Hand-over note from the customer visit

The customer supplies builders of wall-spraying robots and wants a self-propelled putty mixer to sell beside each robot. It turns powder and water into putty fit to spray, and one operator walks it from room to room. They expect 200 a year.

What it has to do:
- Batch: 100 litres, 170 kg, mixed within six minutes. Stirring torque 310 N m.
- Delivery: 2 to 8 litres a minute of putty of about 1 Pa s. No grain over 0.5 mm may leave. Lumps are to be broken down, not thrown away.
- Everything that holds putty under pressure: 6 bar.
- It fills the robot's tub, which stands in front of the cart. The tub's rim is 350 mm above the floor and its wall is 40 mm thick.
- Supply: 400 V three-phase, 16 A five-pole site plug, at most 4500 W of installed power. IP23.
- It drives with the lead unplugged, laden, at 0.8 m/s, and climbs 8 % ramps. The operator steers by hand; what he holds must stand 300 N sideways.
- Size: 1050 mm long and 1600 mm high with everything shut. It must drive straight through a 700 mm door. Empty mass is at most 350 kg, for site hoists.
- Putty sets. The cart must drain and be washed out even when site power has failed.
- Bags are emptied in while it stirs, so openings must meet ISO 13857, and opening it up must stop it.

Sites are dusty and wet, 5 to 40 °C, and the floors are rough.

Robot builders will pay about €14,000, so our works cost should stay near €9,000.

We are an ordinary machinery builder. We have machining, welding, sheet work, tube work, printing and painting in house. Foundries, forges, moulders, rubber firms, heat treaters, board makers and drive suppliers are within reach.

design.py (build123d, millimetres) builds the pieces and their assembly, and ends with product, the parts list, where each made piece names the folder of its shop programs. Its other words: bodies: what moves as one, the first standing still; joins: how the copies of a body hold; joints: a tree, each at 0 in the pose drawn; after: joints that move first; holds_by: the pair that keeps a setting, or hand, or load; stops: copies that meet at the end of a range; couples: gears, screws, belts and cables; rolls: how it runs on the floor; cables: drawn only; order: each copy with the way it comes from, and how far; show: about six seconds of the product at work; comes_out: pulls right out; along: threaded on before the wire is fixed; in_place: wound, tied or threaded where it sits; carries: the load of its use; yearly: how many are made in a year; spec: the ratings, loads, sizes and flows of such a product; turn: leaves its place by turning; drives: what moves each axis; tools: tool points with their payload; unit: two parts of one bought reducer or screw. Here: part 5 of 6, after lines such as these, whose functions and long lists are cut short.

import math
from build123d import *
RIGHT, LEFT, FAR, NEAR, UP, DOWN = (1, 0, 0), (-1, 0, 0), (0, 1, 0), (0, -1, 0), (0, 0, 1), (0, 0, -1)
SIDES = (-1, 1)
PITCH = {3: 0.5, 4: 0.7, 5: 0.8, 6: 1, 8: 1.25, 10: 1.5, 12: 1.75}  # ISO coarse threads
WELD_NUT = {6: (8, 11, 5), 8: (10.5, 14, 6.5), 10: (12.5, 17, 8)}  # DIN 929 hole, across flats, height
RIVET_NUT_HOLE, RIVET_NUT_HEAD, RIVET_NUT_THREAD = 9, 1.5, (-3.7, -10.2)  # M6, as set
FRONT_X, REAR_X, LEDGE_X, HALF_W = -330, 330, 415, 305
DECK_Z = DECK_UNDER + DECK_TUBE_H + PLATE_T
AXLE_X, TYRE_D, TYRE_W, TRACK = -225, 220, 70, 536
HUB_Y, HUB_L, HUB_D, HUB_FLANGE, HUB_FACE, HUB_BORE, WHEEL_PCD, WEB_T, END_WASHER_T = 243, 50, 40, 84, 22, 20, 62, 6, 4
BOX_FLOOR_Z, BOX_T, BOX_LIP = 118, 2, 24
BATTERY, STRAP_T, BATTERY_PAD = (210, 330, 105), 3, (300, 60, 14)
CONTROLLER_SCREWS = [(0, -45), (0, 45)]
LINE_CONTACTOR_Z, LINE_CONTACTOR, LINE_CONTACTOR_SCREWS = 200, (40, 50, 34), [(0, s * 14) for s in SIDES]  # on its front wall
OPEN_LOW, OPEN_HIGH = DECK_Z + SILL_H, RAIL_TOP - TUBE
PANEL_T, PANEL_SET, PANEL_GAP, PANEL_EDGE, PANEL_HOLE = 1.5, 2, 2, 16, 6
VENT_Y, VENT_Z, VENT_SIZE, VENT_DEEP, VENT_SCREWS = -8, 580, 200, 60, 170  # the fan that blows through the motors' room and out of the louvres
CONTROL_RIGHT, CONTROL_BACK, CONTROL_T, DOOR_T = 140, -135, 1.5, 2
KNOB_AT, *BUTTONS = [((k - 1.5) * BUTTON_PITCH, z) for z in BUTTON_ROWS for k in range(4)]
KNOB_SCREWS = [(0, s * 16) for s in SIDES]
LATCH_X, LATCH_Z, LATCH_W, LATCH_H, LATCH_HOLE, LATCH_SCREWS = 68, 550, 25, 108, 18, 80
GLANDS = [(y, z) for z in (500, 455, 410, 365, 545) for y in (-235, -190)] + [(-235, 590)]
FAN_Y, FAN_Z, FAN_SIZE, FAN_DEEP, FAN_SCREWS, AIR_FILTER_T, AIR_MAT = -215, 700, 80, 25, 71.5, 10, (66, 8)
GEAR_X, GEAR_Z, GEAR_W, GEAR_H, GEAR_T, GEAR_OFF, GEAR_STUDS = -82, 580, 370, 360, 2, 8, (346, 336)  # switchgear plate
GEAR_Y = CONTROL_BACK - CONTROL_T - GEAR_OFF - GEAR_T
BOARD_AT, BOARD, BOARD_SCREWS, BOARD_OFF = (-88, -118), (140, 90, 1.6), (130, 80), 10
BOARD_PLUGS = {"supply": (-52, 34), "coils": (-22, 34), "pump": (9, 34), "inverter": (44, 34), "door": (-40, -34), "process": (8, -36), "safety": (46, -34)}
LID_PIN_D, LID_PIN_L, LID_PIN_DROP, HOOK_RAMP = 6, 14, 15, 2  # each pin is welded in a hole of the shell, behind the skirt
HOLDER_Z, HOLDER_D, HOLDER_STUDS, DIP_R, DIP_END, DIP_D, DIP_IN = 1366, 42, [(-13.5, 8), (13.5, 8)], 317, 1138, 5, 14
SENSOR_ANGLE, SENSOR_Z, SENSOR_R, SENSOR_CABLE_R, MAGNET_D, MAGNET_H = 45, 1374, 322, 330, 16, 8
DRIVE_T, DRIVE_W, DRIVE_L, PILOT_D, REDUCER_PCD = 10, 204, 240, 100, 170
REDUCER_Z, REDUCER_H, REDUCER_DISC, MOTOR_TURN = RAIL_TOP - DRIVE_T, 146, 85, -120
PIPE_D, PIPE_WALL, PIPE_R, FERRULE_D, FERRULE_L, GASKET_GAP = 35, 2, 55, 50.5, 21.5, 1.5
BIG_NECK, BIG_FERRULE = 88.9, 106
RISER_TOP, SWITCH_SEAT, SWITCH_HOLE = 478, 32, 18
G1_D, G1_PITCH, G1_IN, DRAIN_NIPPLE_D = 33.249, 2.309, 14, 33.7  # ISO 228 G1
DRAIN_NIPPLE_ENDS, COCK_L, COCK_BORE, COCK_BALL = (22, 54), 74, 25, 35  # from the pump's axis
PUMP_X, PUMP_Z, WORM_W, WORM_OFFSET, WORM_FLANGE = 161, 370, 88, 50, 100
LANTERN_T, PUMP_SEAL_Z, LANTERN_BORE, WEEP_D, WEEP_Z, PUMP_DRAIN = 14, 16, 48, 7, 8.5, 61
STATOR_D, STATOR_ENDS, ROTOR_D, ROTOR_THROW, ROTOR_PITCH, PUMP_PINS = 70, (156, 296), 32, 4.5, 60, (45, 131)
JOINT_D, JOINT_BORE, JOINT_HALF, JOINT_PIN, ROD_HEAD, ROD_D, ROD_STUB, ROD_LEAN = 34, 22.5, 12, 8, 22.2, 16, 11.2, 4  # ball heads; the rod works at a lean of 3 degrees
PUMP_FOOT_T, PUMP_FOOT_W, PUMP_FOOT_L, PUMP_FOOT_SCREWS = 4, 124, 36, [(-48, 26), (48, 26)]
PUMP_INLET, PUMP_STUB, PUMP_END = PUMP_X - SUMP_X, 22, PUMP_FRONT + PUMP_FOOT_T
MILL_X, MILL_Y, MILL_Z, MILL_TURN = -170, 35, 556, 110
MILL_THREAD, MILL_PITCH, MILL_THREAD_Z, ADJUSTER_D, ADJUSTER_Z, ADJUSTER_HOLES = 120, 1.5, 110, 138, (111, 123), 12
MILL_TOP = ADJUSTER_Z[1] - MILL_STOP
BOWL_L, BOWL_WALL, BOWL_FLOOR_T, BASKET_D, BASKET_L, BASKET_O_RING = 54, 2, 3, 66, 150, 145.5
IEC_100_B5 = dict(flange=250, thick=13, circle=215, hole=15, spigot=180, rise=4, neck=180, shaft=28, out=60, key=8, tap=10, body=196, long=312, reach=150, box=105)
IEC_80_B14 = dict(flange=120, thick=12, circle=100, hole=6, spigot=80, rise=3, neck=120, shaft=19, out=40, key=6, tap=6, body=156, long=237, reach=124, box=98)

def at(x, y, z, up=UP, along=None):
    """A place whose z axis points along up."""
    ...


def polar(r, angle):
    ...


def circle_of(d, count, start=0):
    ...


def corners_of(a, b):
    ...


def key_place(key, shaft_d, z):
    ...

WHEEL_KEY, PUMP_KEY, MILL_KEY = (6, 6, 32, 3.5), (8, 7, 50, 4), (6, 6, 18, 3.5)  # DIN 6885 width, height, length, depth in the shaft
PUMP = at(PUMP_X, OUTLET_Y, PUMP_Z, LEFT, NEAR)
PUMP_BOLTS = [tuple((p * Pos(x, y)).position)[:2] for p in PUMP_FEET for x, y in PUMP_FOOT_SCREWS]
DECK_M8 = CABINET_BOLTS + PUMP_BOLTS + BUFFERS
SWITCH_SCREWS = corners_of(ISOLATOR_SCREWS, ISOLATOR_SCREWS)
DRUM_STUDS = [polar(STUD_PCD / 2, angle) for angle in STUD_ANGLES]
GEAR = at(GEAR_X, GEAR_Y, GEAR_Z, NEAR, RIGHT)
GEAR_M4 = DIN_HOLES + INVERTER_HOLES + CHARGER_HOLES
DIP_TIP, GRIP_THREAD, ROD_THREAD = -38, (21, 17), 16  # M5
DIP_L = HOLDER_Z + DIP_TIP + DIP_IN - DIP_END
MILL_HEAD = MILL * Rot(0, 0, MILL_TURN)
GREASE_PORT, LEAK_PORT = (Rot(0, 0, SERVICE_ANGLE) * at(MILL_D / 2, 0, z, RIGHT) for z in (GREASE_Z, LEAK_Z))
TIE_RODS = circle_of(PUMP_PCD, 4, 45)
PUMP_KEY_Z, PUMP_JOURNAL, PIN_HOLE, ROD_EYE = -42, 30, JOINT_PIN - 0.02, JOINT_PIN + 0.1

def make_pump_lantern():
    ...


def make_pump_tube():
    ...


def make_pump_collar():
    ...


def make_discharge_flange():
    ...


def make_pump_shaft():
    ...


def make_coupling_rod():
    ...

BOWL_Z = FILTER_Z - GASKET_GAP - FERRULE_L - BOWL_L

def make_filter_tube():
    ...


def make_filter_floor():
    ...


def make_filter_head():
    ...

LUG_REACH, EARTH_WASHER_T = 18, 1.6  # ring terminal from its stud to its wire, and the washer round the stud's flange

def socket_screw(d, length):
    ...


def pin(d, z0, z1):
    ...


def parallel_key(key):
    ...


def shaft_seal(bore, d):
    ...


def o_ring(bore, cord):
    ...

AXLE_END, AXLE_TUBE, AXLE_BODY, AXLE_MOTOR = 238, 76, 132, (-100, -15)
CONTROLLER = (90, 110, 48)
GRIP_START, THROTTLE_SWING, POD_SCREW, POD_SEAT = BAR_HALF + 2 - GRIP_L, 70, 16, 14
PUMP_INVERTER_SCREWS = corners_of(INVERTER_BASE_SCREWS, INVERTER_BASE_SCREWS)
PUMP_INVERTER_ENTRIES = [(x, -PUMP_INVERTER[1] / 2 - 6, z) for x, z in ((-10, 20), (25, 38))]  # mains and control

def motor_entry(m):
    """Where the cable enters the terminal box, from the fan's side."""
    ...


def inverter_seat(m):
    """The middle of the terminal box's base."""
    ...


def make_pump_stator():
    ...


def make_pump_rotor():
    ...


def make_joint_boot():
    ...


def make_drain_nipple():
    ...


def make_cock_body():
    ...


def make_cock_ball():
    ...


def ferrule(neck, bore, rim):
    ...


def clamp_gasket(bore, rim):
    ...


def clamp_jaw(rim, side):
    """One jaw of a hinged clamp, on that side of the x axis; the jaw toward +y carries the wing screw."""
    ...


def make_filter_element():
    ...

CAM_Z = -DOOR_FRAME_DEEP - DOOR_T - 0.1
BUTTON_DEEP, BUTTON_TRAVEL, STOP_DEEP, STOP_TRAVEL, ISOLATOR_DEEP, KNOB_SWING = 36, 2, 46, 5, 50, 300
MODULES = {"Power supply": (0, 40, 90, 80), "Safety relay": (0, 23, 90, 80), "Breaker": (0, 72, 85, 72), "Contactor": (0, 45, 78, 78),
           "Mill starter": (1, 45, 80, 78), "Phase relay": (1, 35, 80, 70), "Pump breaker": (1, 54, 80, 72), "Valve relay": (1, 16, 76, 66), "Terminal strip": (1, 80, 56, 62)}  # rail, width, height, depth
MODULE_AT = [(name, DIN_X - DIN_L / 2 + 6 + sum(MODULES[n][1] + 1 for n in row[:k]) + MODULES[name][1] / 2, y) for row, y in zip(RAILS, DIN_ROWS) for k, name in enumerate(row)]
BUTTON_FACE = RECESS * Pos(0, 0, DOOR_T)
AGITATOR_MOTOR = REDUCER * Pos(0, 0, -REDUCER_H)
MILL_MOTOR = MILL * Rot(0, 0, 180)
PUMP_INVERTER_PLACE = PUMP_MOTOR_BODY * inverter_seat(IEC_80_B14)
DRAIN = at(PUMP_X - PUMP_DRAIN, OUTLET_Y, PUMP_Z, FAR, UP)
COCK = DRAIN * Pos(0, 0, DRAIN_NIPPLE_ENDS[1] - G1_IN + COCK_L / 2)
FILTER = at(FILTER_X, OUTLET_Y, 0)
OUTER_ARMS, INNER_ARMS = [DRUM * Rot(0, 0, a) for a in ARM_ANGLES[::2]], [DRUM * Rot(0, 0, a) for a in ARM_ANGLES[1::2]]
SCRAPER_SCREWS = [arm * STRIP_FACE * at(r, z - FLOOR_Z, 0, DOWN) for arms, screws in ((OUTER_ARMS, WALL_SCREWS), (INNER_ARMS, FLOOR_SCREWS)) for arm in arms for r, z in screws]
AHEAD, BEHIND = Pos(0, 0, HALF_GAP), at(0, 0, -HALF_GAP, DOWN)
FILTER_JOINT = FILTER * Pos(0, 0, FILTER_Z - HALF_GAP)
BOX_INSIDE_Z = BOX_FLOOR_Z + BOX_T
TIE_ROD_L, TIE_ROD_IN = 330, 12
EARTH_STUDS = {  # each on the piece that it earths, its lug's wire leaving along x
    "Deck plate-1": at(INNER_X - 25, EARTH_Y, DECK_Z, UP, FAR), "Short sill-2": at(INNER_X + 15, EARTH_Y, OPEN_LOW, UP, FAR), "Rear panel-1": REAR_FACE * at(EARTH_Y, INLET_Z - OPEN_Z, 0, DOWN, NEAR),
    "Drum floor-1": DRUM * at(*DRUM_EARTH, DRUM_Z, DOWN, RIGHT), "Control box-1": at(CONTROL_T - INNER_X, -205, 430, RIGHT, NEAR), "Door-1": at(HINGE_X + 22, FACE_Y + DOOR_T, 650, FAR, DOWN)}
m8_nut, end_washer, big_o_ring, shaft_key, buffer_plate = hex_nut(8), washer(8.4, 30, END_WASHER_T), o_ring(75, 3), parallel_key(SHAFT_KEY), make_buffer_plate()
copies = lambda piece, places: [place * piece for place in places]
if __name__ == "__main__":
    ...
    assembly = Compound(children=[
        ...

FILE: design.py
        *copies(socket_screw(8, 16), [PUMP * at(x, y, -WORM_W - PUMP_FOOT_T, DOWN) for x, y in TIE_RODS]),  # Pump foot screw
        *copies(socket_screw(8, 16), [at(x, y, DECK_Z + PUMP_FOOT_T) for x, y in PUMP_BOLTS]),  # Deck screw
        PUMP * make_pump_lantern(),  # Pump lantern-1
        PUMP * make_pump_tube(),  # Pump tube-1
        PUMP * make_pump_collar(),  # Pump collar-1
        DRAIN * make_drain_nipple(),  # Drain nipple-1
        COCK * make_cock_body(),  # Cock body-1
        COCK * make_cock_ball(),  # Cock ball-1
        PUMP * Pos(0, 0, PUMP_SEAL_Z) * shaft_seal(30, 47),  # Pump seal-1
        PUMP * make_pump_shaft(),  # Pump shaft-1
        PUMP * key_place(PUMP_KEY, 25, PUMP_KEY_Z) * parallel_key(PUMP_KEY),  # Pump key-1
        PUMP * at(0, 0, -WORM_W, DOWN) * end_washer,  # Pump washer-1
        PUMP * at(0, 0, -WORM_W - END_WASHER_T, DOWN) * socket_screw(8, 20),  # Pump end screw-1
        PUMP * make_coupling_rod(),  # Coupling rod-1
        *copies(pin(JOINT_PIN, 0, 32), [PUMP * at(-16, 0, z, RIGHT) for z in PUMP_PINS]),  # Joint pin
        *copies(make_joint_boot(), [PUMP * at(0, 0, z, way) for z, way in zip(PUMP_PINS, (UP, DOWN))]),  # Joint boot
        PUMP * make_pump_rotor(),  # Pump rotor-1
        PUMP * make_pump_stator(),  # Pump stator-1
        PUMP * make_discharge_flange(),  # Discharge flange-1
        *copies(pin(8, -TIE_ROD_L, 0), [PUMP * Pos(x, y, TIE_ROD_L - TIE_ROD_IN) for x, y in TIE_RODS]),  # Tie rod
        *copies(m8_nut, [PUMP * Location((x, y, z), (0, 0, math.degrees(math.atan2(y, x)) + 90)) for z in (LANTERN_T, PUMP_END) for x, y in TIE_RODS]),  # Tie nut
        FILTER * Pos(0, 0, BOWL_Z) * make_filter_floor(),  # Filter floor-1
        FILTER * Pos(0, 0, BOWL_Z) * make_filter_tube(),  # Filter tube-1
        FILTER * make_filter_head(),  # Filter head-1
        FILTER * Pos(0, 0, BOWL_Z + BASKET_O_RING) * o_ring(BASKET_D, 2),  # Basket O-ring-1
        FILTER * Pos(0, 0, BOWL_Z) * make_filter_element(),  # Filter element-1
        FILTER_JOINT * clamp_gasket(BIG_NECK - 2 * BOWL_WALL + 0.5, BIG_FERRULE),  # Filter gasket-1
        FILTER_JOINT * BEHIND * ferrule(BIG_NECK, BIG_NECK - 2 * BOWL_WALL, BIG_FERRULE),  # Filter ferrule-1
        FILTER_JOINT * clamp_jaw(BIG_FERRULE, -1),  # Filter clamp-1
        FILTER_JOINT * clamp_jaw(BIG_FERRULE, 1),  # Filter clamp screw jaw-1
    ])


# Product


def each(name, last, first=1):
    return [f"{name}-{k}" for k in range(first, last + 1)]


def ones(*names, k=1):
    return [f"{name}-{k}" for name in names]


def made(material, finish, *names, **more):
    return {name: {"folder": name.lower().replace(" ", "_"), "material": material, "finish": finish, **more} for name in names}


def bought(name, material, finish, grams, *threads, **more):
    return {"bought": name, "material": material, "finish": finish, "grams": grams, **({"threads": list(threads)} if threads else {}), **more}


def standard(name, *pieces, **more):
    return {piece: {"bought": name, **more} for piece in pieces}


def tapped(d, a, b, pitch=None, male=False):
    return {"male": male, "d": d, "pitch": pitch or PITCH[d], "from": list(a), "to": list(b)}


def threaded(d, z0, z1, pitch=None):
    return tapped(d, (0, 0, z0), (0, 0, z1), pitch, male=True)


def tapped_at(d, places, z0, z1, pitch=None):
    return [tapped(d, (x, y, z0), (x, y, z1), pitch) for x, y in places]


def motor_pieces(piece, name, m, grams, *threads):
    flange_threads = tapped_at(m["hole"], circle_of(m["circle"], 4, 45), 0, -m["thick"]) if m is IEC_80_B14 else []
    return {piece: bought(name, "aluminium", "#4a6f8f paint", grams[0], *flange_threads, *threads), f"{piece} cowl": bought(name, "mild steel", "#4a6f8f paint", grams[1]),
            f"{piece} shaft": bought(name, "steel C45", "steel", grams[2], tapped(m["tap"], (0, 0, m["out"]), (0, 0, m["out"] - 2.7 * m["tap"])))}


def weld_nut_piece(d, grams):
    return bought(f"hexagon weld nut M{d}, DIN 929, steel, unplated", "mild steel", "steel", grams, *tapped_at(d, [(0, 0)], -0.8, WELD_NUT[d][2]))


def stud_piece(d, length, grams):
    return bought(f"weld stud M{d} x {length}, ISO 13918 PT, stainless A2", "stainless steel 304", "stainless steel", grams, threaded(d, 1.5, length))


def joined(how, first, *others):
    return [[other, first, how] for other in others]


def spot(place, *local):
    return [round(v, 3) for v in (place * Pos(*(local or (0, 0, 0)))).position]


def way_of(place):
    return [round(v, 4) for v in Plane(place).z_dir]


def hinge(name, on, place, axis=None, **more):
    return {"name": name, "type": "hinge", "on": on, "moves": name, "at": spot(place), "axis": list(axis or way_of(place)), **more}


def slide(name, on, place, axis, travel, **more):
    return {"name": name, "type": "slide", "on": on, "moves": name, "at": spot(place), "axis": list(axis), "range": [0, travel], **more}


def put(copies, way=UP, travel=40, **more):
    return {"put": [copies] if isinstance(copies, str) else copies, "from": list(way), "travel": travel, **more}


def group(name, first, *steps):
    return {"group": name, "steps": [{"put": [first] if isinstance(first, str) else first}, *steps]}


def lead(copies, *moves):
    """A way in of several straight moves, each a direction and a length, from the place outward."""
    return {"put": [copies] if isinstance(copies, str) else copies, "path": [[round(v * length, 2) for v in way] for way, length in moves]}


def shut(name, k, place, travel=120):
    return [put(f"{jaw}-{k}", way_of(place * at(0, 0, 0, way)), travel) for jaw, way in ((name, NEAR), (f"{name} screw jaw", FAR))]


def on_arms(plate):
    return [put(f"{edge} {plate}-{k + 1}", ways[1]) for kind, edge in (("Outer", "Wall"), ("Inner", "Floor")) for k, ways in enumerate(ARM_WAYS[kind])]


def through_scrapers(name):
    return [put(each(name, 4 * k + 4, 4 * k + 1), ways[1]) for k, ways in enumerate(ARM_WAYS["Outer"] + ARM_WAYS["Inner"])]


def outward(x, y):
    return (math.copysign(1, x), 0, 0) if abs(x) > abs(y) + 1 else (0, math.copysign(1, y), 0)


def cable(d, corners, finish="black rubber", bodies=(), radii=None):
    """A cable through corners that are rounded to 3.2 diameters, or to radii[k]; bodies names the body from each corner on."""
    points, through = [Vector(*c) for c in corners], []
    ways = [(b - a).normalized() for a, b in zip(points, points[1:])]
    for k, point in enumerate(points):
        before, after = ways[max(k - 1, 0)], ways[min(k, len(ways) - 1)]
        back = (radii or {}).get(k, 3.2 * d) * math.tan(math.radians(before.get_angle(after)) / 2)
        body = bodies[min(k, len(bodies) - 1)] if bodies else "frame"
        for p, w in [(point - before * back, before), (point + after * back, after)] if back > 0.1 else [(point, after)]:
            through.append([body, [round(v, 2) for v in p], [round(v, 4) for v in w]])
    return {"d": d, "finish": finish, "through": through}


def lead_pair(corners, shift):
    """A red and a black 24 V lead, side by side on the switchgear plate's axes."""
    return [cable(3, in_box(*[Vector(*c) + Vector(*shift) * k for c in corners]), finish) for k, finish in enumerate(("red plastic", "black plastic"))]


def in_box(*corners):
    return [spot(GEAR, *c) for c in corners]


def terminal(name, across, edge, z, k=0):
    """A place on the upper (1) or lower (-1) face of a rail module, on the switchgear plate's axes."""
    _, x, y = [m for m in MODULE_AT if m[0] == name][k]
    return x + across, y + edge * MODULES[name][2] / 2, z


def jumper(d, a, b, y, finish="black plastic"):
    return cable(d, in_box(a, (a[0], y, a[2]), (b[0], y, b[2]), b), finish)


def plug(name, z=BOARD_OFF + BOARD[2]):
    return BOARD_AT[0] + BOARD_PLUGS[name][0], BOARD_AT[1] + BOARD_PLUGS[name][1], z


def through_gland(k, d, inside, outside, finish="black rubber"):
    """A cable from its terminal in the control box, through gland k, to its end in the cabinet."""
    y, z = GLANDS[k]
    return cable(d, [*in_box(*inside[::-1]), (CONTROL_RIGHT + 10, y, z), *outside], finish)


def gland_line(k, x):
    return x, GLANDS[k][1] - GEAR_Z, GEAR_Y - GLANDS[k][0]


def earth_lug(piece, out=0):
    return spot(EARTH_STUDS[piece], LUG_REACH + out, 0, 4.5)

def earthed(piece, step, *onward):
    """The steps that put a piece's earth stud (0), or its washer, lug and nut (1), in place."""
    k = list(EARTH_STUDS).index(piece) + 1
    return [lead(f"{name}-{k}", (way_of(EARTH_STUDS[piece]), 70), *onward) for name in (("Earth stud",), ("Earth washer", "Earth lug", "Earth nut"))[step]]


def behind_button(place, x=0, y=0, deep=BUTTON_DEEP - 6):
    return spot(BUTTON_FACE, place[0] + x, place[1] + y, -deep)


LIGHT, DARK, BLACKISH, STAINLESS, GREY = "#d9d9de paint", "#6e6e72 paint", "#505054 paint", "#c6c6cb satin stainless steel", "#66666a"
TRANSAXLE = "transaxle gear motor 24 V 800 W, 30:1, with differential and spring brake 4 N m"
CASTOR, WHEEL = "swivel castor with brake, 200 x 45 rubber, plate 100 x 115, 200 kg", "wheel 220 x 70, solid rubber tyre on a steel rim, 4 holes on 62, 200 kg"
CYCLOID, WORM_BOX = "cycloidal reducer 23:1, 500 N m, hollow output 35, IEC 100 B5 input", "worm reducer size 50, 10:1, 72 N m, hollow output 25, IEC 80 B14 input"
VALVE_UNIT, BUFFER = "ball valve DN32, 304, clamp ends, with gear motor actuator 24 V 10 W, 15 N m, limit switches and declutching hand lever", "rubber buffer mount 30 x 20 M8, two studs 13 mm"
STOP, ISOLATOR = "emergency stop switch, mushroom 40 mm for a 22 mm hole, latching, three NC contacts 24 V", "main isolator switch, 3 poles, 400 V 25 A, lockable, in a closed housing IP65"
BUTTON, POT = "industrial push button 22 mm, momentary, flush, 1 NO and 2 NC, 24 V, IP65", "potentiometer 10 k, 16 mm, 6 mm flatted spindle, with a flange for two M3"
LATCH_UNIT, DOOR_HINGE, FLAP_HINGE = "quarter-turn cabinet latch, lockable, with lever and ramped cam", "cabinet hinge 42 mm with a stop at 120 degrees", "piano hinge 32 x 1, 240 long, stainless, to weld on"
THROTTLE, POD_UNIT = "twist throttle for a 22 mm bar, Hall sensor 5 V, spring return", "handlebar switch pod 24 V with key, direction rocker and belly button, clamp for 22 mm"
FAN_UNIT, BEARING = "fan with brushless motor, 80 x 80 x 25, 24 V 2 W, 64 m3/h", "ball bearing 6208-2RS, 40 x 80 x 18"
VENT_UNIT = "axial fan with motor, guard and plug, 200 x 200 x 60, 230 V 65 W, 800 m3/h, IP55"
HOSE = "suction and delivery hose 35 x 6, EPDM with steel helix, 10 bar"
BONDED_SEAL = "bonded seal M6, 6.7 x 11 x 1, nitrile, stainless, 400 bar"
THRUST_BEARING, FACE_SEAL = "double-row angular contact ball bearing 3206-2RS, 30 x 62 x 23.8", "mechanical face seal 25, EN 12756, bellows type, silicon carbide on silicon carbide, FKM, 12 bar"
RELIEF_UNIT, COCK_UNIT = "spring relief valve for pastes, flush seat M20 x 1.5, opens at 5.2 bar, 10 l/min at 6 bar, locking pull knob, hose tail 16", "ball valve G1, female, wing handle, DN 25, stainless"
BATTERY_SWITCH_UNIT = "battery isolator switch, 2 poles, 24 V DC 63 A, lockable, in a closed housing IP65"
SCREW_FINISH = {"finish": "stainless steel"}
NEAR_AND_FAR = ((1, "near", NEAR), (2, "far", FAR))
MILL_WAY = (*polar(1, MILL_TURN), 0)
MILL_BACK, MILL_SIDES = (*polar(-1, MILL_TURN), 0), [(*polar(1, MILL_TURN - 90 * s), 0) for s in SIDES]
MODULE_COPIES = [f"{name}-{[m[0] for m in MODULE_AT[:k + 1]].count(name)}" for k, (name, _, _) in enumerate(MODULE_AT)]
TAB_SEATS = {"Short sill-1": (1, 3), "Short rail-1": (2, 4), "Short sill-2": (5, 7, 9), "Short rail-2": (6, 8, 10), "Long rail-1": (13, 14), "Long sill-1": (15, 17, 18), "Post-3": (11, 12, 16), "Post-1": (19, 20),
             "Long sill-2": (21, 23, 25), "Long rail-2": (22, 24, 26)}
FOOT_TAB_SEATS = ["Short sill-1", "Short sill-1", "Short sill-2", "Short sill-2", "Long sill-1", "Long sill-2"]
CLAMPED = [("Ferrule-1", "Valve body-1"), ("Valve body-1", "Hose ferrule-1"), ("Ferrule-2", "Ferrule-3"), ("Ferrule-4", "Ferrule-5"), ("Ferrule-6", "Ferrule-7")]
HOSE_TAILS = [("Suction hose-1", "Hose nipple-1"), ("Suction hose-1", "Hose ferrule-1"), ("Riser hose-1", "Hose nipple-2"), ("Riser hose-1", "Hose nipple-3")]
ARM_WAYS = {kind: [(way_of(arm * at(0, 0, 0, RIGHT)), way_of(arm * at(0, 0, 0, FAR))) for arm in arms] for kind, arms in (("Outer", OUTER_ARMS), ("Inner", INNER_ARMS))}
AGITATOR_ENTRY, MILL_ENTRY = (spot(p, *motor_entry(m)) for p, m in ((AGITATOR_MOTOR * Rot(0, 0, MOTOR_TURN), IEC_100_B5), (MILL_MOTOR, IEC_80_B14)))
PUMP_ENTRY, PUMP_CONTROL_ENTRY = (spot(PUMP_INVERTER_PLACE, *entry) for entry in PUMP_INVERTER_ENTRIES)
PUMP_RUN_X, PUMP_RUN_Z, PUMP_CONTROL_Z = 280, 444, 458  # over the worm reducer, under the cabinet fan
SERVICE_WAY = way_of(MILL_HEAD * GREASE_PORT)
BATTERY_TOP, CONTROLLER_TOP, AXLE_TERMINAL = BOX_INSIDE_Z + BATTERY[2], BOX_INSIDE_Z + CONTROLLER[2], AXLE_X + AXLE_BODY / 2 + 14
REAR_SKIN_X, CABLE_LOW, CABLE_HIGH, LAYER = REAR_X - PANEL_SET, DECK_Z + 33, OPEN_HIGH - 17, gland_line(0, 0)[2]
EARTH, SIGNAL = "green and yellow plastic", "grey plastic"
REAR_RUN_X, REAR_RUN_Y = REAR_SKIN_X - 22, VENT_Y - VENT_SIZE / 2 - 16  # down the rear panel, between the fan and the isolator
BUTTON_CHAIN = [KNOB_AT, *[BUTTONS[k] for k in (0, 1, 2, 6, 5, 4, 3, 7, 8, 9, 10)]]

product = {
    "name": "Self-propelled putty mixer",
    "yearly": 200,
    "pieces": {
        **made("mild steel S235", LIGHT, "Deck plate", "Deck side", "Deck front", "Deck rear", "Deck cross tube", "Deck box tube", "Deck spout", "Axle bracket", "Castor pad", "Handle cheek",
               "Post", "Long sill", "Short sill", "Long rail", "Short rail", "Top plate", "Drive plate", "Panel tab", "Foot tab", "Sensor tab"),
        **made("steel DC01", LIGHT, "Front panel", "Rear panel", "Far panel", "Narrow panel", "Control box", "Bezel", "Door frame", "Door", "Button plate"),
        **made("steel DC01", BLACKISH, "Battery box", "Battery strap", "Controller box"),
        **made("structural steel S355", DARK, "Handle"),
        **made("mild steel S235", DARK, "Handle plug", "Handle brace", "Handlebar", "Handlebar lug"),
        **made("mild steel S235", "zinc steel", "Mill post", "Pump foot"),
        **made("steel C45", "zinc steel", "Wheel hub"),
        **made("galvanised steel DX51D", "zinc steel", "Gear plate"),
        **made("FR4", "green", "Control board"),
        **made("aluminium 6061-T6", "aluminium", "Mill adapter"),
        **made("rubber EPDM", "black rubber", "Drum mat", "Wall scraper", "Floor scraper"),
        **made("PA12", "black plastic", "Rod holder"),
        **made("acetal (POM)", "#e89aac plastic", "Rod grip", threads=tapped_at(DIP_D, [(0, 0)], DIP_TIP, DIP_TIP + GRIP_THREAD[1])),
        **made("stainless steel 304", STAINLESS, "Drum shell", "Drum floor", "Front lug", "Rear lug", "Sensor bracket", "Lid", "Lid skirt", "Lid hook", "Flap", "Flap pull", "Front grate", "Lid bow", "Outlet pipe"),
        **made("stainless steel 304", "#77777b stainless steel", "Hoop", "Rear grate"),
        **made("stainless steel 304", "#77777b stainless steel", "Dip rod", threads=[threaded(DIP_D, DIP_L, DIP_L - ROD_THREAD)]),
        **made("stainless steel 304", "stainless steel", "Standpipe", "Baffle", "Sleeve foot", "Sleeve", "Sleeve head", "Seal cap", "Paddle hub", "Outer arm", "Inner arm", "Arm cap", "Arm tie", "Wall carrier", "Wall strip",
               "Floor carrier", "Floor strip", "Mixing blade", "Water cone", "Sump", "Strainer", "Bearing retainer", "Mill slinger", "Mill nose", "Mill cover", "Mill spout", "Transfer pipe", "Pump lantern", "Pump tube", "Pump collar",
               "Discharge flange", "Filter floor", "Filter tube", "Filter head"),
        **made("stainless steel 304", "stainless steel", "Mill housing", threads=[threaded(MILL_THREAD, MILL_TOP, MILL_THREAD_Z, MILL_PITCH)]),
        **made("brass C360", "brass", "Mill adjuster", threads=tapped_at(MILL_THREAD, [(0, 0)], *ADJUSTER_Z, MILL_PITCH)),
        **made("stainless steel 420", "stainless steel", "Agitator shaft", "Shaft journal", "Mill spindle", "Mill rotor", "Mill ring", "Pump shaft", "Coupling rod"),
        **made("foam", "black rubber", "Standpipe gasket"),
        "Transaxle case": bought(TRANSAXLE, "aluminium", GREY + " paint", 5200),
        "Transaxle motor": bought(TRANSAXLE, "mild steel", GREY + " paint", 5600),
        "Transaxle brake": bought(TRANSAXLE, "mild steel", GREY + " paint", 1100),
        "Transaxle tube": bought(TRANSAXLE, "aluminium", GREY + " paint", 1300),
        "Half shaft": bought(TRANSAXLE, "alloy steel 42CrMo4", "steel", 1040, tapped(8, (0, 0, HUB_Y + HUB_L - 1), (0, 0, HUB_Y + HUB_L - 23))),
        "Rim": bought(WHEEL, "mild steel", "#8a8a8e paint", 1050),
        "Tyre": bought(WHEEL, "rubber", GREY + " rubber", 2000),
        "Hub cap": bought("round push-on end cap 40 x 25, polyethylene", "LDPE", "#8a8a8e plastic", 6),
        "Castor plate": bought(CASTOR, "mild steel", GREY + " paint", 690),
        "Castor fork": bought(CASTOR, "mild steel", GREY + " paint", 1250),
        "Castor pedal": bought(CASTOR, "mild steel", BLACKISH, 100),
        "Castor centre": bought(CASTOR, "PP", GREY + " plastic", 420),
        "Castor tyre": bought(CASTOR, "rubber", GREY + " rubber", 860),
        "Battery": bought("LiFePO4 battery 24 V 40 Ah with BMS, thermistor, 50 A main fuse, 10 A charging fuse and touch-proof plugs", "ABS", "black plastic", 9500),
        "Battery pad": bought("self-adhesive EPDM foam pad 300 x 60 x 14", "foam", "black rubber", 30),
        "Door gasket": bought("self-adhesive EPDM foam tape 10 x 6, closed cell, 1.7 m", "foam", "black rubber", 14),
        "Lid gasket": bought("self-adhesive EPDM foam tape 6 x 4, closed cell, 1.85 m", "foam", "black rubber", 6),
        "Traction controller": bought("DC motor controller 24 V 90 A, limited to 63 A, with brake output and inhibit input", "aluminium", "black paint", 650, *tapped_at(5, CONTROLLER_SCREWS, 0, 12)),
        "Line contactor": bought("DC line contactor, 2 poles, 24 V 80 A, coil 24 V with suppressor", "PA6", "black plastic", 250, *tapped_at(4, LINE_CONTACTOR_SCREWS, 0, 8)),
        "Battery switch plate": bought(BATTERY_SWITCH_UNIT, "PA6", "black plastic", 25),
        "Battery switch knob": bought(BATTERY_SWITCH_UNIT, "PA6", "red plastic", 18),
        "Battery switch body": bought(BATTERY_SWITCH_UNIT, "PA6", "black plastic", 170, *tapped_at(4, SWITCH_SCREWS, -BOX_T, -14)),
        "Grip": bought("handlebar grip for 22 mm, 110 long", "rubber", GREY + " rubber", 45),
        "Throttle housing": bought(THROTTLE, "PA6", GREY + " plastic", 45),
        "Throttle grip": bought(THROTTLE, "PA6", GREY + " plastic", 55),
        "Switch pod": bought(POD_UNIT, "PA6", GREY + " plastic", 110),
        "Pod strap": bought(POD_UNIT, "zinc", GREY + " paint", 60, *tapped_at(4, [(0, s * POD_SCREW) for s in SIDES], -0.5, -6)),
        "Mains inlet": bought("panel inlet IEC 60309, 400 V 16 A, 3P+N+E, IP44, with phase inverter, closed terminal housing and a switch that the plug opens", "PA6", "red plastic", 170),
        "Isolator plate": bought(ISOLATOR, "PA6", "yellow plastic", 25),
        "Isolator knob": bought(ISOLATOR, "PA6", "red plastic", 18),
        "Isolator body": bought(ISOLATOR, "PA6", "black plastic", 140, *tapped_at(4, SWITCH_SCREWS, -PANEL_T, -14)),
        "Stop body": bought(STOP, "PA6", "black plastic", 14, threaded(22, -0.5, -13, 1.5)),
        "Stop head": bought(STOP, "PA6", "red plastic", 14),
        "Stop nut": bought(STOP, "PA6", "grey plastic", 4, *tapped_at(22, [(0, 0)], 0, 6, 1.5)),
        "Stop contacts": bought(STOP, "PA6", "grey plastic", 28),
        "Power supply": bought("rail power supply 230 V to 24 V 2.5 A, 60 W", "PC", "grey plastic", 300),
        "Safety relay": bought("safety relay 24 V, two channels, monitored manual reset, instant and 0.5 s delayed contacts", "PA6", "yellow plastic", 200),
        "Breaker": bought("residual current circuit breaker with overcurrent trip, 4 poles, type B, 400 V 16 A, 30 mA", "PA6", "white plastic", 450),
        "Contactor": bought("safety contactor 400 V 18 A, coil 24 V", "PA6", "grey plastic", 380),
        "Mill starter": bought("motor starter 400 V, overload 2.4 A, coil 24 V", "PA6", "grey plastic", 450),
        "Phase relay": bought("phase sequence and phase failure relay 400 V, two changeover contacts", "PA6", "grey plastic", 110),
        "Pump breaker": bought("circuit breaker, 3 poles, 400 V 6 A, type C", "PA6", "white plastic", 340),
        "Pump inverter": bought("motor-mounted frequency inverter 400 V 0.75 kW 2.2 A, vector control, safe torque off, IP65", "aluminium", "#4a6f8f paint", 1600),
        "Valve relay": bought("rail relay, coil 24 V, two changeover contacts 8 A", "PA6", "blue plastic", 70),
        "Terminal strip": bought("rail terminal strip 400 V 32 A, 15 ways with earth and partitions", "PA6", "grey plastic", 160),
        "Inverter": bought("frequency inverter 400 V 2.2 kW 5.6 A, with braking resistor and safe torque off", "PC-ABS", "dark grey plastic", 1700),
        "Charger": bought("LiFePO4 battery charger 230 V to 29.2 V 8 A", "aluminium", "black paint", 800),
        "Din rail": bought("mounting rail EN 60715, 35 x 7.5, 250 long", "mild steel", "zinc steel", 85),
        "Fan frame": bought(FAN_UNIT, "PBT-GF30", "black plastic", 44, *tapped_at(4, corners_of(FAN_SCREWS, FAN_SCREWS), 0, 25)),
        "Fan rotor": bought(FAN_UNIT, "PBT-GF30", "black plastic", 30),
        "Air filter": bought("filter frame for an 80 mm fan, IP54 with its mat", "ABS", "light grey plastic", 22),
        "Air mat": bought("washable foam filter mat G3, 66 x 66 x 8", "foam", "grey rubber", 1),
        "Cabinet fan frame": bought(VENT_UNIT, "aluminium", "black paint", 1150, *tapped_at(4, corners_of(VENT_SCREWS, VENT_SCREWS), 0, 14)),
        "Cabinet fan rotor": bought(VENT_UNIT, "mild steel", "black paint", 450),
        "Gland": bought("cable gland M20 x 1.5, cable 5 to 12 mm, nylon, IP68", "PA6", "light grey plastic", 13, threaded(20, 0, -10, 1.5)),
        "Gland nut": bought("locknut M20 x 1.5, nylon", "PA6", "light grey plastic", 2, *tapped_at(20, [(0, 0)], 0, 6, 1.5)),
        "Box grommet": bought("rubber grommet for a 20 mm hole, 20 x 13, 2 mm panel", "rubber", "black rubber", 2),
        "Handle grommet": bought("rubber grommet for a 12 mm hole, 12 x 9, 3 mm panel", "rubber", "black rubber", 0.5),
        "Plate grommet": bought("rubber grommet for a 20 mm hole, 20 x 13, 4 mm panel", "rubber", "black rubber", 2.5),
        "Button body": bought(BUTTON, "PA6", "black plastic", 22, threaded(22, -1, -14, 1.5)),
        "Button cap": bought(BUTTON, "PC", "black plastic", 2),
        "Button nut": bought(BUTTON, "PA6", "grey plastic", 2, *tapped_at(22, [(0, 0)], 0, 3, 1.5)),
        "Potentiometer": bought(POT, "mild steel", "zinc steel", 14, *tapped_at(3, KNOB_SCREWS, -DOOR_T, -DOOR_T - 3)),
        "Potentiometer spindle": bought(POT, "brass C360", "brass", 4),
        "Knob": bought("push-on control knob 13 mm for a 6 mm flatted spindle", "ABS", "black plastic", 2),
        **{name: bought("coded magnetic safety switch M12, 24 V, two contacts, shuts within 10 mm", "stainless steel 304", "stainless steel", 30, threaded(12, -8, 25, 1)) for name in ("Lid sensor", "Panel sensor")},
        **{name: bought("coded actuating magnet 16 x 8, tapped M4, stainless case", "stainless steel 304", "stainless steel", 10, *tapped_at(4, [(0, 0)], 1.5, MAGNET_H)) for name in ("Lid magnet", "Panel magnet")},
        "Sensor nut": bought("thin nut M12 x 1, stainless", "stainless steel 304", "stainless steel", 4, *tapped_at(12, [(0, 0)], 0, 4, 1)),
        "Hinge fixed leaf": bought(DOOR_HINGE, "stainless steel 304", "#b4b4b9 stainless steel", 20),
        "Hinge moving leaf": bought(DOOR_HINGE, "stainless steel 304", "#b4b4b9 stainless steel", 17),
        "Flap hinge fixed leaf": bought(FLAP_HINGE, "stainless steel 304", STAINLESS, 49),
        "Flap hinge moving leaf": bought(FLAP_HINGE, "stainless steel 304", STAINLESS, 40),
        "Latch body": bought(LATCH_UNIT, "zinc", "#e2e2e6 paint", 95, *tapped_at(4, [(0, s * LATCH_SCREWS / 2) for s in SIDES], 0, 6)),
        "Latch lever": bought(LATCH_UNIT, "zinc", "#e2e2e6 paint", 70, tapped(5, (0, 0, CAM_Z - 2.8), (0, 0, CAM_Z + 8))),
        "Latch cam": bought(LATCH_UNIT, "mild steel", "zinc steel", 24),
        "Reducer case": bought(CYCLOID, "cast iron", "#4a6f8f paint", 15500, *tapped_at(10, circle_of(REDUCER_PCD, 6, 30), 0, -14), *tapped_at(12, circle_of(IEC_100_B5["circle"], 4, 45), -REDUCER_H, 16 - REDUCER_H)),
        "Reducer output": bought(CYCLOID, "steel C45", "steel", 2300),
        "Reducer input": bought(CYCLOID, "steel C45", "steel", 450),
        "Worm case": bought(WORM_BOX, "aluminium", "#4a6f8f paint", 2300, *tapped_at(8, TIE_RODS, 0, -14), *tapped_at(8, TIE_RODS, -WORM_W, 14 - WORM_W)),
        "Worm wheel": bought(WORM_BOX, "phosphor bronze", "bronze", 850),
        "Worm": bought(WORM_BOX, "case-hardening steel 16MnCr5", "steel", 550),
        **motor_pieces("Agitator motor", "three-phase induction motor 2.2 kW, 1430 rpm, 400 V 4.9 A, IEC 100L B5", IEC_100_B5, (16700, 630, 1670)),
        **motor_pieces("Mill motor", "three-phase induction motor 1.1 kW, 2850 rpm, 400 V 2.4 A, IEC 80 B14", IEC_80_B14, (8360, 285, 855)),
        **motor_pieces("Pump motor", "three-phase induction motor 0.75 kW, 1400 rpm, 400 V 1.9 A, IEC 80 B14, with thermistor, inverter base and a 6 mm hexagon socket in the fan end of its shaft", IEC_80_B14, (8360, 285, 855),
                       *[tapped(5, *[spot(inverter_seat(IEC_80_B14), x, y, z) for z in (0, -12)]) for x, y in PUMP_INVERTER_SCREWS]),
        "Bearing inner": bought(BEARING, "bearing steel 100Cr6", "steel", 130),
        "Bearing outer": bought(BEARING, "bearing steel 100Cr6", "steel", 240),
        "Thrust bearing inner": bought(THRUST_BEARING, "bearing steel 100Cr6", "steel", 90),
        "Thrust bearing outer": bought(THRUST_BEARING, "bearing steel 100Cr6", "steel", 200),
        "Journal pin": bought("hardened dowel pin 6 m6 x 45, stainless C1, ISO 8734", "stainless steel 420", "stainless steel", 9.8),
        "Spindle circlip": bought("shaft circlip DIN 471 30 x 1.5, groove 28.6 x 1.6", "spring steel", "blackened spring steel", 3.158),
        "Agitator seal": bought("rotary shaft seal 40 x 62 x 7, type A, nbr", "rubber NBR", "black rubber", 27),
        "Pump seal": bought("rotary shaft seal 30 x 47 x 7, PTFE lip, FKM, 10 bar", "rubber FKM", "black rubber", 16),
        "Mill seal": bought("rotary shaft seal 25 x 40 x 7, type A, nbr", "rubber NBR", "black rubber", 11.8),  # keeps the grease behind the face seal, and lets out its surplus
        "Face seal seat": bought(FACE_SEAL, "ceramic", "dark grey plastic", 14),
        "Face seal head": bought(FACE_SEAL, "stainless steel 316", "stainless steel", 55),
        "Grease nipple": bought("grease nipple M6, DIN 71412 A, straight, stainless", "stainless steel 303", "stainless steel", 3.1, threaded(6, 0, -5.5)),
        "Pump rotor": bought("progressing cavity pump rotor 32, hard chromed, 69 ml a turn", "alloy steel 42CrMo4", "chrome", 1020),
        "Pump stator": bought("progressing cavity pump stator 70 x 140, nitrile in a steel tube", "rubber NBR", "black rubber", 750),
        "Joint boot": bought("pin joint boot 34 / 16", "rubber NBR", "black rubber", 8),
        "Joint pin": bought("hardened dowel pin 8 m6 x 32, stainless C1, ISO 8734", "stainless steel 420", "stainless steel", 12),
        "Nose seal ring": bought(BONDED_SEAL, "stainless steel 316", "stainless steel", 0.32),
        "Nose seal lip": bought(BONDED_SEAL, "rubber NBR", "black rubber", 0.02),
        "Valve body": bought(VALVE_UNIT, "stainless steel 304", "stainless steel", 1000),
        "Valve ball": bought(VALVE_UNIT, "stainless steel 304", "stainless steel", 280),
        "Valve actuator": bought(VALVE_UNIT, "ABS", "blue plastic", 450),
        "Valve lever": bought(VALVE_UNIT, "stainless steel 304", "stainless steel", 130),
        "Drain nipple": bought("weld nipple R1 x 32, stainless", "stainless steel 304", "stainless steel", 72, threaded(G1_D, DRAIN_NIPPLE_ENDS[1], DRAIN_NIPPLE_ENDS[1] - G1_IN - 2, G1_PITCH)),
        "Cock body": bought(COCK_UNIT, "stainless steel 316", "stainless steel", 390, *[tapped(G1_D, (0, 0, s * COCK_L / 2), (0, 0, s * (COCK_L / 2 - G1_IN - 2)), G1_PITCH) for s in SIDES]),
        "Cock ball": bought(COCK_UNIT, "stainless steel 316", "stainless steel", 110),
        "Relief body": bought(RELIEF_UNIT, "stainless steel 316", "stainless steel", 250, threaded(20, 0, -14, 1.5)),
        "Relief plunger": bought(RELIEF_UNIT, "stainless steel 316", "stainless steel", 38),
        "Spill hose": bought("suction hose 16 x 3, polyurethane with steel helix, 0.2 m", "rubber", "black rubber", 40),
        "Spill clip": bought("one-ear hose clip 22, stainless", "stainless steel 304", "stainless steel", 3),
        "Ferrule": bought("weld ferrule DIN 32676 DN32, 50.5", "stainless steel 304", "stainless steel", 80),
        "Pipe gasket": bought("clamp gasket DIN 32676 DN32, EPDM", "rubber EPDM", "black rubber", 3),
        **{name: bought("hinged pipe clamp with wing screw, DIN 32676, 50.5", "stainless steel 304", "stainless steel", grams) for name, grams in (("Pipe clamp", 80), ("Pipe clamp screw jaw", 100))},
        "Filter gasket": bought("clamp gasket DIN 32676 DN80, EPDM", "rubber EPDM", "black rubber", 8),
        **{name: bought("hinged pipe clamp with wing screw, DIN 32676, 106", "stainless steel 304", "stainless steel", grams) for name, grams in (("Filter clamp", 160), ("Filter clamp screw jaw", 180))},
        "Filter ferrule": bought("weld ferrule DIN 32676, 88.9 x 2, 106", "stainless steel 304", "stainless steel", 180),
        "Filter element": bought("filter basket 66 x 150, 40 mesh, 6 bar from inside", "stainless steel 304", "stainless steel", 210),
        "Hose ferrule": bought("hose liner DIN 32676 DN32, 50.5, for a 35 mm hose", "stainless steel 304", "stainless steel", 130),
        "Hose nipple": bought("weld-on hose tail 35 x 45, stainless", "stainless steel 304", "stainless steel", 75),
        "Return bend": bought("weld bend 180 degrees DN32, 35 x 2, R55, DIN 11852", "stainless steel 304", "stainless steel", 285),
        "Suction hose": bought(HOSE, "rubber EPDM", "black rubber", 220),
        "Riser hose": bought(HOSE, "rubber EPDM", "black rubber", 210),
        "Hose clip": bought("bolt hose clamp 44 to 47, stainless", "stainless steel 304", "stainless steel", 40),
        "Switch socket": bought("saddle weld socket M20 x 1.5 for 35 mm tube, stainless", "stainless steel 304", "stainless steel", 40, *tapped_at(20, [(0, 0)], SWITCH_SEAT, PIPE_D / 2, 1.5)),
        "Pressure switch": bought("pressure switch and transmitter 24 V, flush diaphragm M20 x 1.5, -1 to 10 bar, 4-20 mA, contact opens at 4.8 bar, IP67", "stainless steel 316", "stainless steel", 190, threaded(20, 0, -14, 1.5)),
        "Outlet grommet": bought("rubber grommet for a 52 mm hole, 52 x 34, 1.5 mm panel", "rubber EPDM", "black rubber", 10),
        "Thumb screw": bought("knurled thumb screw M5 x 8, with collar, head 20 x 11.5", "stainless steel 303", "stainless steel", 15.2, threaded(5, 0, -8)),
        "Buffer plate": bought(BUFFER, "mild steel", "zinc steel", 16, threaded(8, 0, -13)),
        "Buffer rubber": bought(BUFFER, "rubber", "black rubber", 13),
        "Wheel key": bought("parallel key DIN6885 A 6 x 6 x 32, steel C45", "steel C45", "bright steel", 9),
        "Shaft key": bought("parallel key DIN6885 A 10 x 8 x 56, stainless", "stainless steel 316", "stainless steel", 34),
        "Pump key": bought("parallel key DIN6885 A 8 x 7 x 50, steel C45", "steel C45", "bright steel", 21),
        "Mill key": bought("parallel key DIN6885 A 6 x 6 x 18, stainless", "stainless steel 316", "stainless steel", 4.8),
        **{name: bought("shaft end washer 8.4 x 30 x 4", "mild steel", "zinc steel", 20) for name in ("Hub washer", "Pump washer")},
        "Paddle washer": bought("wide washer 13 x 50 x 3, stainless", "stainless steel 304", "stainless steel", 43),
        "Gear spacer": bought("spacer sleeve 6.4 x 12 x 8", "mild steel", "zinc steel", 4.5),
        "Scraper sleeve": bought("spacer sleeve 6.4 x 10 x 7, stainless", "stainless steel 304", "stainless steel", 2.5),
        "Drum stud": stud_piece(8, 20, 7), "Earth stud": stud_piece(6, 10, 2), "Holder stud": stud_piece(4, 8, 0.7), "Magnet stud": stud_piece(4, 8, 0.7),
        "Lid pin": bought(f"dowel pin {LID_PIN_D} h8 x {LID_PIN_L}, stainless A2", "stainless steel 304", "stainless steel", 3.1),
        "Axle nut": weld_nut_piece(10, 10), "Deck nut": weld_nut_piece(8, 6), "Battery box nut": weld_nut_piece(6, 3),
        "Rivet nut": bought("blind rivet nut M6, flat head, sheet 0.5-3, steel", "mild steel", "zinc steel", 4.3, *tapped_at(6, [(0, 0)], *RIVET_NUT_THREAD), set=True),
        "Earth washer": bought("washer 7.4 x 14 x 1.6, DIN 125, stainless", "stainless steel 304", "stainless steel", 1.4),
        "Earth lug": bought("ring terminal M6 for 2.5 to 6 mm2, toothed, tinned copper", "copper", "zinc steel", 2),
        "Drum nut": bought("serrated flange nut M8, class 8, zinc plated, DIN 6923", "mild steel", "zinc steel", 8, *tapped_at(8, [(0, 0)], 0, 8)),
        "Standoff": bought("hexagon standoff M3 x 10, male and female", "brass C360", "brass", 2, threaded(3, 0, -6), *tapped_at(3, [(0, 0)], BOARD_OFF, BOARD_OFF - 6)),
        # Every screw and nut without a locking insert or teeth is locked with medium threadlocker, the earth nuts only once they are tight; thumb, cover and strainer screws are greased.
        **standard("ISO4762 M10x70", "Axle screw"), **standard("ISO4762 M8x45", "Handle bolt"), **standard("ISO4762 M8x40", "Post screw"), **standard("ISO4762 M8x20", "Pump end screw"), **standard("ISO4762 M5x20", "Pump inverter screw"),
        **standard("ISO4762 M8x16", "Pump foot screw", "Cabinet screw", "Deck screw"), **standard("ISO4762 M6x12", "Battery box screw"), **standard("ISO4762 M6x16", "Controller box screw"), **standard("ISO4762 M6x120", "Mill motor screw", **SCREW_FINISH),
        **standard("ISO4762 M6x90", "Mill screw", **SCREW_FINISH), **standard("ISO4762 M6x30", "Cover screw", "Nose screw", **SCREW_FINISH), **standard("ISO4762 M4x20", "Pod screw"),
        **standard("ISO7380 M5x20", "Cap screw", **SCREW_FINISH), **standard("ISO10642 M6x16", "Foot screw", **SCREW_FINISH), **standard("ISO7380 M4x16", "Retainer screw", **SCREW_FINISH),
        **standard("ISO7380 M6x10", "Strap screw"), **standard("ISO7380 M6x16", "Scraper screw", **SCREW_FINISH), **standard("ISO7380 M5x10", "Controller screw"), **standard("ISO7380 M5x8", "Panel screw", "Cam screw", **SCREW_FINISH),
        **standard("ISO7380 M4x16", "Isolator screw", "Battery switch screw"), **standard("ISO7380 M4x12", "Inlet screw", "Cabinet fan screw"), **standard("ISO7380 M4x20", "Fan screw"), **standard("ISO7380 M4x8", "Unit screw", "Line contactor screw"),
        **standard("ISO7380 M4x6", "Rail screw", "Hinge screw", "Latch screw"), **standard("ISO7380 M3x6", "Board screw", "Potentiometer screw"), **standard("ISO10642 M3x8", "Strainer screw", **SCREW_FINISH),
        **standard("ISO4017 M12x30", "Motor bolt"), **standard("ISO4017 M12x30", "Paddle screw", **SCREW_FINISH), **standard("ISO4017 M10x25", "Reducer bolt"), **standard("ISO4017 M10x20", "Castor bolt"),
        **standard("ISO4017 M8x20", "Hub screw"), **standard("ISO4017 M8x16", "Wheel bolt"), **standard("ISO4017 M6x20", "Pump motor bolt"),
        **standard("ISO7040 M8", "Handle nut"), **standard("ISO4032 M8", "Tie nut"), **standard("ISO4032 M6", "Gear nut", "Earth nut"), **standard("ISO4032 M4", "Inlet nut", "Air filter nut"), **standard("ISO4032 M4", "Holder nut", **SCREW_FINISH),
        **standard("CLINCH M6", "Strap nut"), **standard("CLINCH M4", "Unit nut", "Hinge nut"), **standard("CLINCH M3", "Board nut"),
        **standard(f"ROD M8x{TIE_ROD_L}", "Tie rod"), **standard("ORING 75x3", "Mill O-ring", "Cap O-ring"), **standard("ORING 22x2", "Nose O-ring"), **standard("ORING 66x2", "Basket O-ring"), **standard("STUD M6x20", "Gear stud"), **standard("STUD M4x18", "Air filter stud"),
    },
    "bodies": {
        "frame": ["Deck plate-1"],
        **{f"{side} wheel": [*ones("Half shaft", "Wheel key", "Wheel hub", "Hub washer", "Hub screw", "Hub cap", "Rim", "Tyre", k=k), *each("Wheel bolt", 4 * k, 4 * k - 3)] for k, side, _ in NEAR_AND_FAR},
        **{f"{side} swivel": ones("Castor fork", k=k) for k, side, _ in NEAR_AND_FAR},
        **{f"{side} pedal": ones("Castor pedal", k=k) for k, side, _ in NEAR_AND_FAR},
        **{f"{side} castor": ones("Castor centre", "Castor tyre", k=k) for k, side, _ in NEAR_AND_FAR},
        "agitator": [*ones("Agitator shaft", "Shaft journal", "Journal pin", "Bearing inner", "Reducer output", "Paddle hub", "Water cone", "Paddle washer", "Paddle screw"), *each("Mixing blade", 4), *each("Scraper screw", len(SCRAPER_SCREWS)),
                     *each("Scraper sleeve", len(SCRAPER_SCREWS)), *each("Arm cap", 4), *each("Arm tie", 4),
                     *[c for k in (1, 2) for c in ones("Shaft key", "Outer arm", "Inner arm", "Wall carrier", "Wall scraper", "Wall strip", "Floor carrier", "Floor scraper", "Floor strip", k=k)]],
        "agitator rotor": ones("Agitator motor shaft", "Reducer input"),
        "grinder": ones("Mill motor shaft", "Mill spindle", "Thrust bearing inner", "Spindle circlip", "Mill slinger", "Face seal head", "Mill key", "Mill rotor", "Mill nose", "Nose O-ring", "Nose seal ring", "Nose seal lip", "Nose screw"),
        "pump": [*ones("Worm wheel", "Pump shaft", "Pump key", "Pump washer", "Pump end screw", "Coupling rod", "Pump rotor"), *each("Joint pin", 2), *each("Joint boot", 2)],
        "pump worm": ones("Pump motor shaft", "Worm"),
        "valve": ones("Valve ball", "Valve lever"),
        "drain cock": ["Cock ball-1"],
        "relief": ["Relief plunger-1"],
        "fan": ["Fan rotor-1"],
        "cabinet fan": ["Cabinet fan rotor-1"],
        "door": [*ones("Door", "Button plate", "Latch body", "Potentiometer"), *each("Potentiometer screw", 2), *each("Hinge moving leaf", 2), *each("Hinge screw", 8, 5), *each("Hinge nut", 8, 5), *each("Latch screw", 2),
                 *ones("Earth stud", "Earth washer", "Earth lug", "Earth nut", k=6), *each("Button body", len(BUTTONS)), *each("Button nut", len(BUTTONS))],
        "latch": ones("Latch lever", "Latch cam", "Cam screw"),
        "speed knob": ones("Potentiometer spindle", "Knob"),
        **{f"button {k + 1}": ones("Button cap", k=k + 1) for k in range(len(BUTTONS))},
        "lid": [*each("Lid hook", 3), *ones("Lid", "Lid skirt", "Lid gasket", "Lid bow", "Front grate", "Rear grate", "Flap hinge fixed leaf", "Rod holder", "Rod grip", "Dip rod", "Magnet stud", "Lid magnet"), *each("Holder stud", 2), *each("Holder nut", 2)],
        "flap": ones("Flap", "Flap pull", "Flap hinge moving leaf"),
        "throttle": ["Throttle grip-1"],
        "stop button": ["Stop head-1"],
        "isolator": ["Isolator knob-1"],
        "battery switch": ["Battery switch knob-1"],
    },
    "joins": [  # welds: MIG on carbon steel, TIG on stainless, nuts by projection, studs by capacitor discharge
        *joined("weld", "Deck plate-1", *each("Deck side", 2), *ones("Deck front", "Deck rear", "Deck box tube"), *each("Deck cross tube", 2), *each("Deck spout", 2), *each("Handle cheek", 4), *each("Deck nut", len(DECK_M8)), *each("Battery box nut", 4)),
        *[j for k in (1, 2) for j in joined("weld", f"Axle bracket-{k}", *each("Axle nut", 2 * k, 2 * k - 1))], *[[f"Earth stud-{k + 1}", piece, "weld"] for k, piece in enumerate(EARTH_STUDS)],
        *joined("stake", "Deck box tube-1", *each("Rivet nut", 2)), *joined("stake", "Deck rear-1", *each("Rivet nut", 4, 3)),  # pulled up behind the tube's wall
        *joined("press", "Battery strap-1", *each("Strap nut", 2)), *joined("press", "Gear plate-1", *each("Unit nut", len(GEAR_M4)), *each("Board nut", 4)),  # self-clinching
        *joined("press", "Bezel-1", *each("Hinge nut", 4)), *joined("press", "Door-1", *each("Hinge nut", 8, 5)),
        *[j for k in (1, 2) for j in joined("weld", f"Deck side-{k}", *ones("Deck front", "Deck rear", "Deck box tube"), *each("Deck cross tube", 2), f"Castor pad-{k}")],
        *[j for tube in ones("Deck front", "Deck cross tube") for j in joined("weld", tube, *each("Axle bracket", 2))],
        *[j for tube in ("Deck rear-1", "Deck cross tube-2") for j in joined("weld", tube, *each("Castor pad", 2))],
        *joined("weld", "Handle-1", "Handle brace-1", *each("Handle plug", 2), *each("Handlebar lug", 2)), *joined("weld", "Handlebar-1", *each("Handlebar lug", 2)),
        *joined("snap", "Handle-1", *each("Handle grommet", 2)), *joined("press", "Handlebar-1", "Grip-1"), *joined("clamp", "Handlebar-1", *ones("Throttle housing", "Switch pod", "Pod strap")),  # the throttle's own clamp screw is not drawn
        *[j for k in range(4) for j in joined("weld", f"Post-{k + 1}", *ones("Long sill", "Long rail", k=k % 2 + 1), *ones("Short sill", "Short rail", k=k // 2 + 1))],
        *[j for k in (1, 2) for j in joined("weld", f"Long rail-{k}", *each("Short rail", 4, 3))],
        *joined("weld", "Top plate-1", *each("Long rail", 2), *each("Short rail", 4), "Drive plate-1"), *joined("weld", "Drive plate-1", *each("Short rail", 4, 3)),
        *[[f"Panel tab-{k}", tube, "weld"] for tube, tabs in TAB_SEATS.items() for k in tabs], *[[f"Foot tab-{k + 1}", tube, "weld"] for k, tube in enumerate(FOOT_TAB_SEATS)], ["Sensor tab-1", "Post-4", "weld"],
        *joined("weld", "Control box-1", "Bezel-1", "Door frame-1"), *joined("glue", "Door frame-1", "Door gasket-1"), *joined("press", "Control box-1", *each("Gear stud", 4), *each("Air filter stud", 4)), *joined("weld", "Door-1", "Button plate-1"),
        *[[copy, f"Din rail-{MODULES[name][0] + 1}", "snap"] for copy, (name, _, _) in zip(MODULE_COPIES, MODULE_AT)],
        *joined("glue", "Battery box-1", *each("Battery pad", 2)), *joined("snap", "Battery box-1", *each("Box grommet", 3)), *joined("snap", "Controller box-1", *each("Box grommet", 5, 4)), *joined("snap", "Top plate-1", "Plate grommet-1"),
        *joined("press", "Potentiometer spindle-1", "Knob-1"), *joined("snap", "Front panel-1", "Outlet grommet-1"), *[[f"Hub cap-{k}", f"Wheel hub-{k}", "press"] for k in (1, 2)],
        *joined("weld", "Drum shell-1", *ones("Drum floor", "Front lug", "Rear lug", "Sensor bracket"), *each("Hoop", 2), *each("Lid pin", 3)), *joined("weld", "Hoop-2", "Front lug-1", "Rear lug-1"),
        *joined("weld", "Drum floor-1", "Sump-1", "Standpipe-1", *each("Drum stud", len(DRUM_STUDS))), *joined("weld", "Standpipe-1", *each("Baffle", 2)),
        *joined("weld", "Sleeve-1", "Sleeve foot-1", "Sleeve head-1"), *joined("glue", "Agitator shaft-1", "Shaft journal-1"), *joined("press", "Shaft journal-1", "Bearing inner-1"),  # high-strength retaining compound
        ["Agitator seal-1", "Seal cap-1", "press"],  # the seals' rubber rims and the bellows are 0.2 tight on their seats, drawn at the seat's size
        *joined("weld", "Paddle hub-1", *each("Outer arm", 2), *each("Inner arm", 2)),
        *[j for k in (1, 2) for j in (*joined("weld", f"Outer arm-{k}", f"Wall carrier-{k}"), *joined("weld", f"Inner arm-{k}", f"Floor carrier-{k}", *each("Mixing blade", 2 * k, 2 * k - 1)))],
        *[[f"Arm cap-{k + 1}", arm, "weld"] for k, arm in enumerate(each("Outer arm", 2) + each("Inner arm", 2))],
        *[j for k, pair in enumerate(((1, 2), (1, 1), (2, 1), (2, 2))) for j in joined("weld", f"Arm tie-{k + 1}", f"Outer arm-{pair[0]}", f"Inner arm-{pair[1]}")],
        *joined("weld", "Lid-1", *ones("Lid skirt", "Lid bow", "Front grate", "Rear grate", "Flap hinge fixed leaf"), *each("Lid hook", 3)), *joined("glue", "Lid-1", "Lid gasket-1"), *joined("weld", "Flap-1", "Flap pull-1", "Flap hinge moving leaf-1"),
        *joined("weld", "Lid skirt-1", "Magnet stud-1", *each("Holder stud", 2)), ["Magnet stud-2", "Far panel-1", "weld"],
        ["Rod grip-1", "Rod holder-1", "rests"], ["Filter element-1", "Filter floor-1", "rests"],
        ["Ferrule-1", "Sump-1", "weld"], *joined("weld", "Pump tube-1", "Hose nipple-1", "Drain nipple-1", "Pump lantern-1", "Pump collar-1"), ["Ferrule-2", "Discharge flange-1", "weld"],
        *joined("weld", "Transfer pipe-1", "Ferrule-3", "Hose nipple-2", *each("Switch socket", 2)), *joined("weld", "Return bend-1", "Hose nipple-3", "Mill cover-1"), *joined("weld", "Mill spout-1", "Mill housing-1", "Ferrule-4"),
        *joined("weld", "Filter head-1", "Ferrule-5", "Ferrule-6"), *joined("weld", "Filter tube-1", "Filter floor-1", "Filter ferrule-1"), ["Ferrule-7", "Outlet pipe-1", "weld"],
        *[j for k, (length, tail) in enumerate(HOSE_TAILS) for j in ([length, tail, "press"], [f"Hose clip-{k + 1}", length, "clamp"])],
        *[j for k, pair in enumerate(CLAMPED) for jaw in ones("Pipe clamp", "Pipe clamp screw jaw", k=k + 1) for j in joined("clamp", jaw, *pair)],  # each clamp is one hinged unit, drawn and fitted as two jaws
        *[j for jaw in ones("Filter clamp", "Filter clamp screw jaw") for j in joined("clamp", jaw, "Filter head-1", "Filter ferrule-1")],
        *joined("press", "Mill housing-1", "Mill seal-1", "Face seal seat-1"), ["Pump seal-1", "Pump lantern-1", "press"], *joined("press", "Mill spindle-1", *ones("Thrust bearing inner", "Mill slinger", "Face seal head")),
        ["Spindle circlip-1", "Mill spindle-1", "snap"], ["Journal pin-1", "Agitator shaft-1", "press"], ["Spill hose-1", "Relief body-1", "press"], ["Spill clip-1", "Spill hose-1", "clamp"],
        *joined("press", "Pump shaft-1", "Joint pin-1", "Joint boot-1"), *joined("press", "Pump rotor-1", "Joint pin-2", "Joint boot-2"),  # each boot is stretched on and banded, and keeps its pin in
    ],
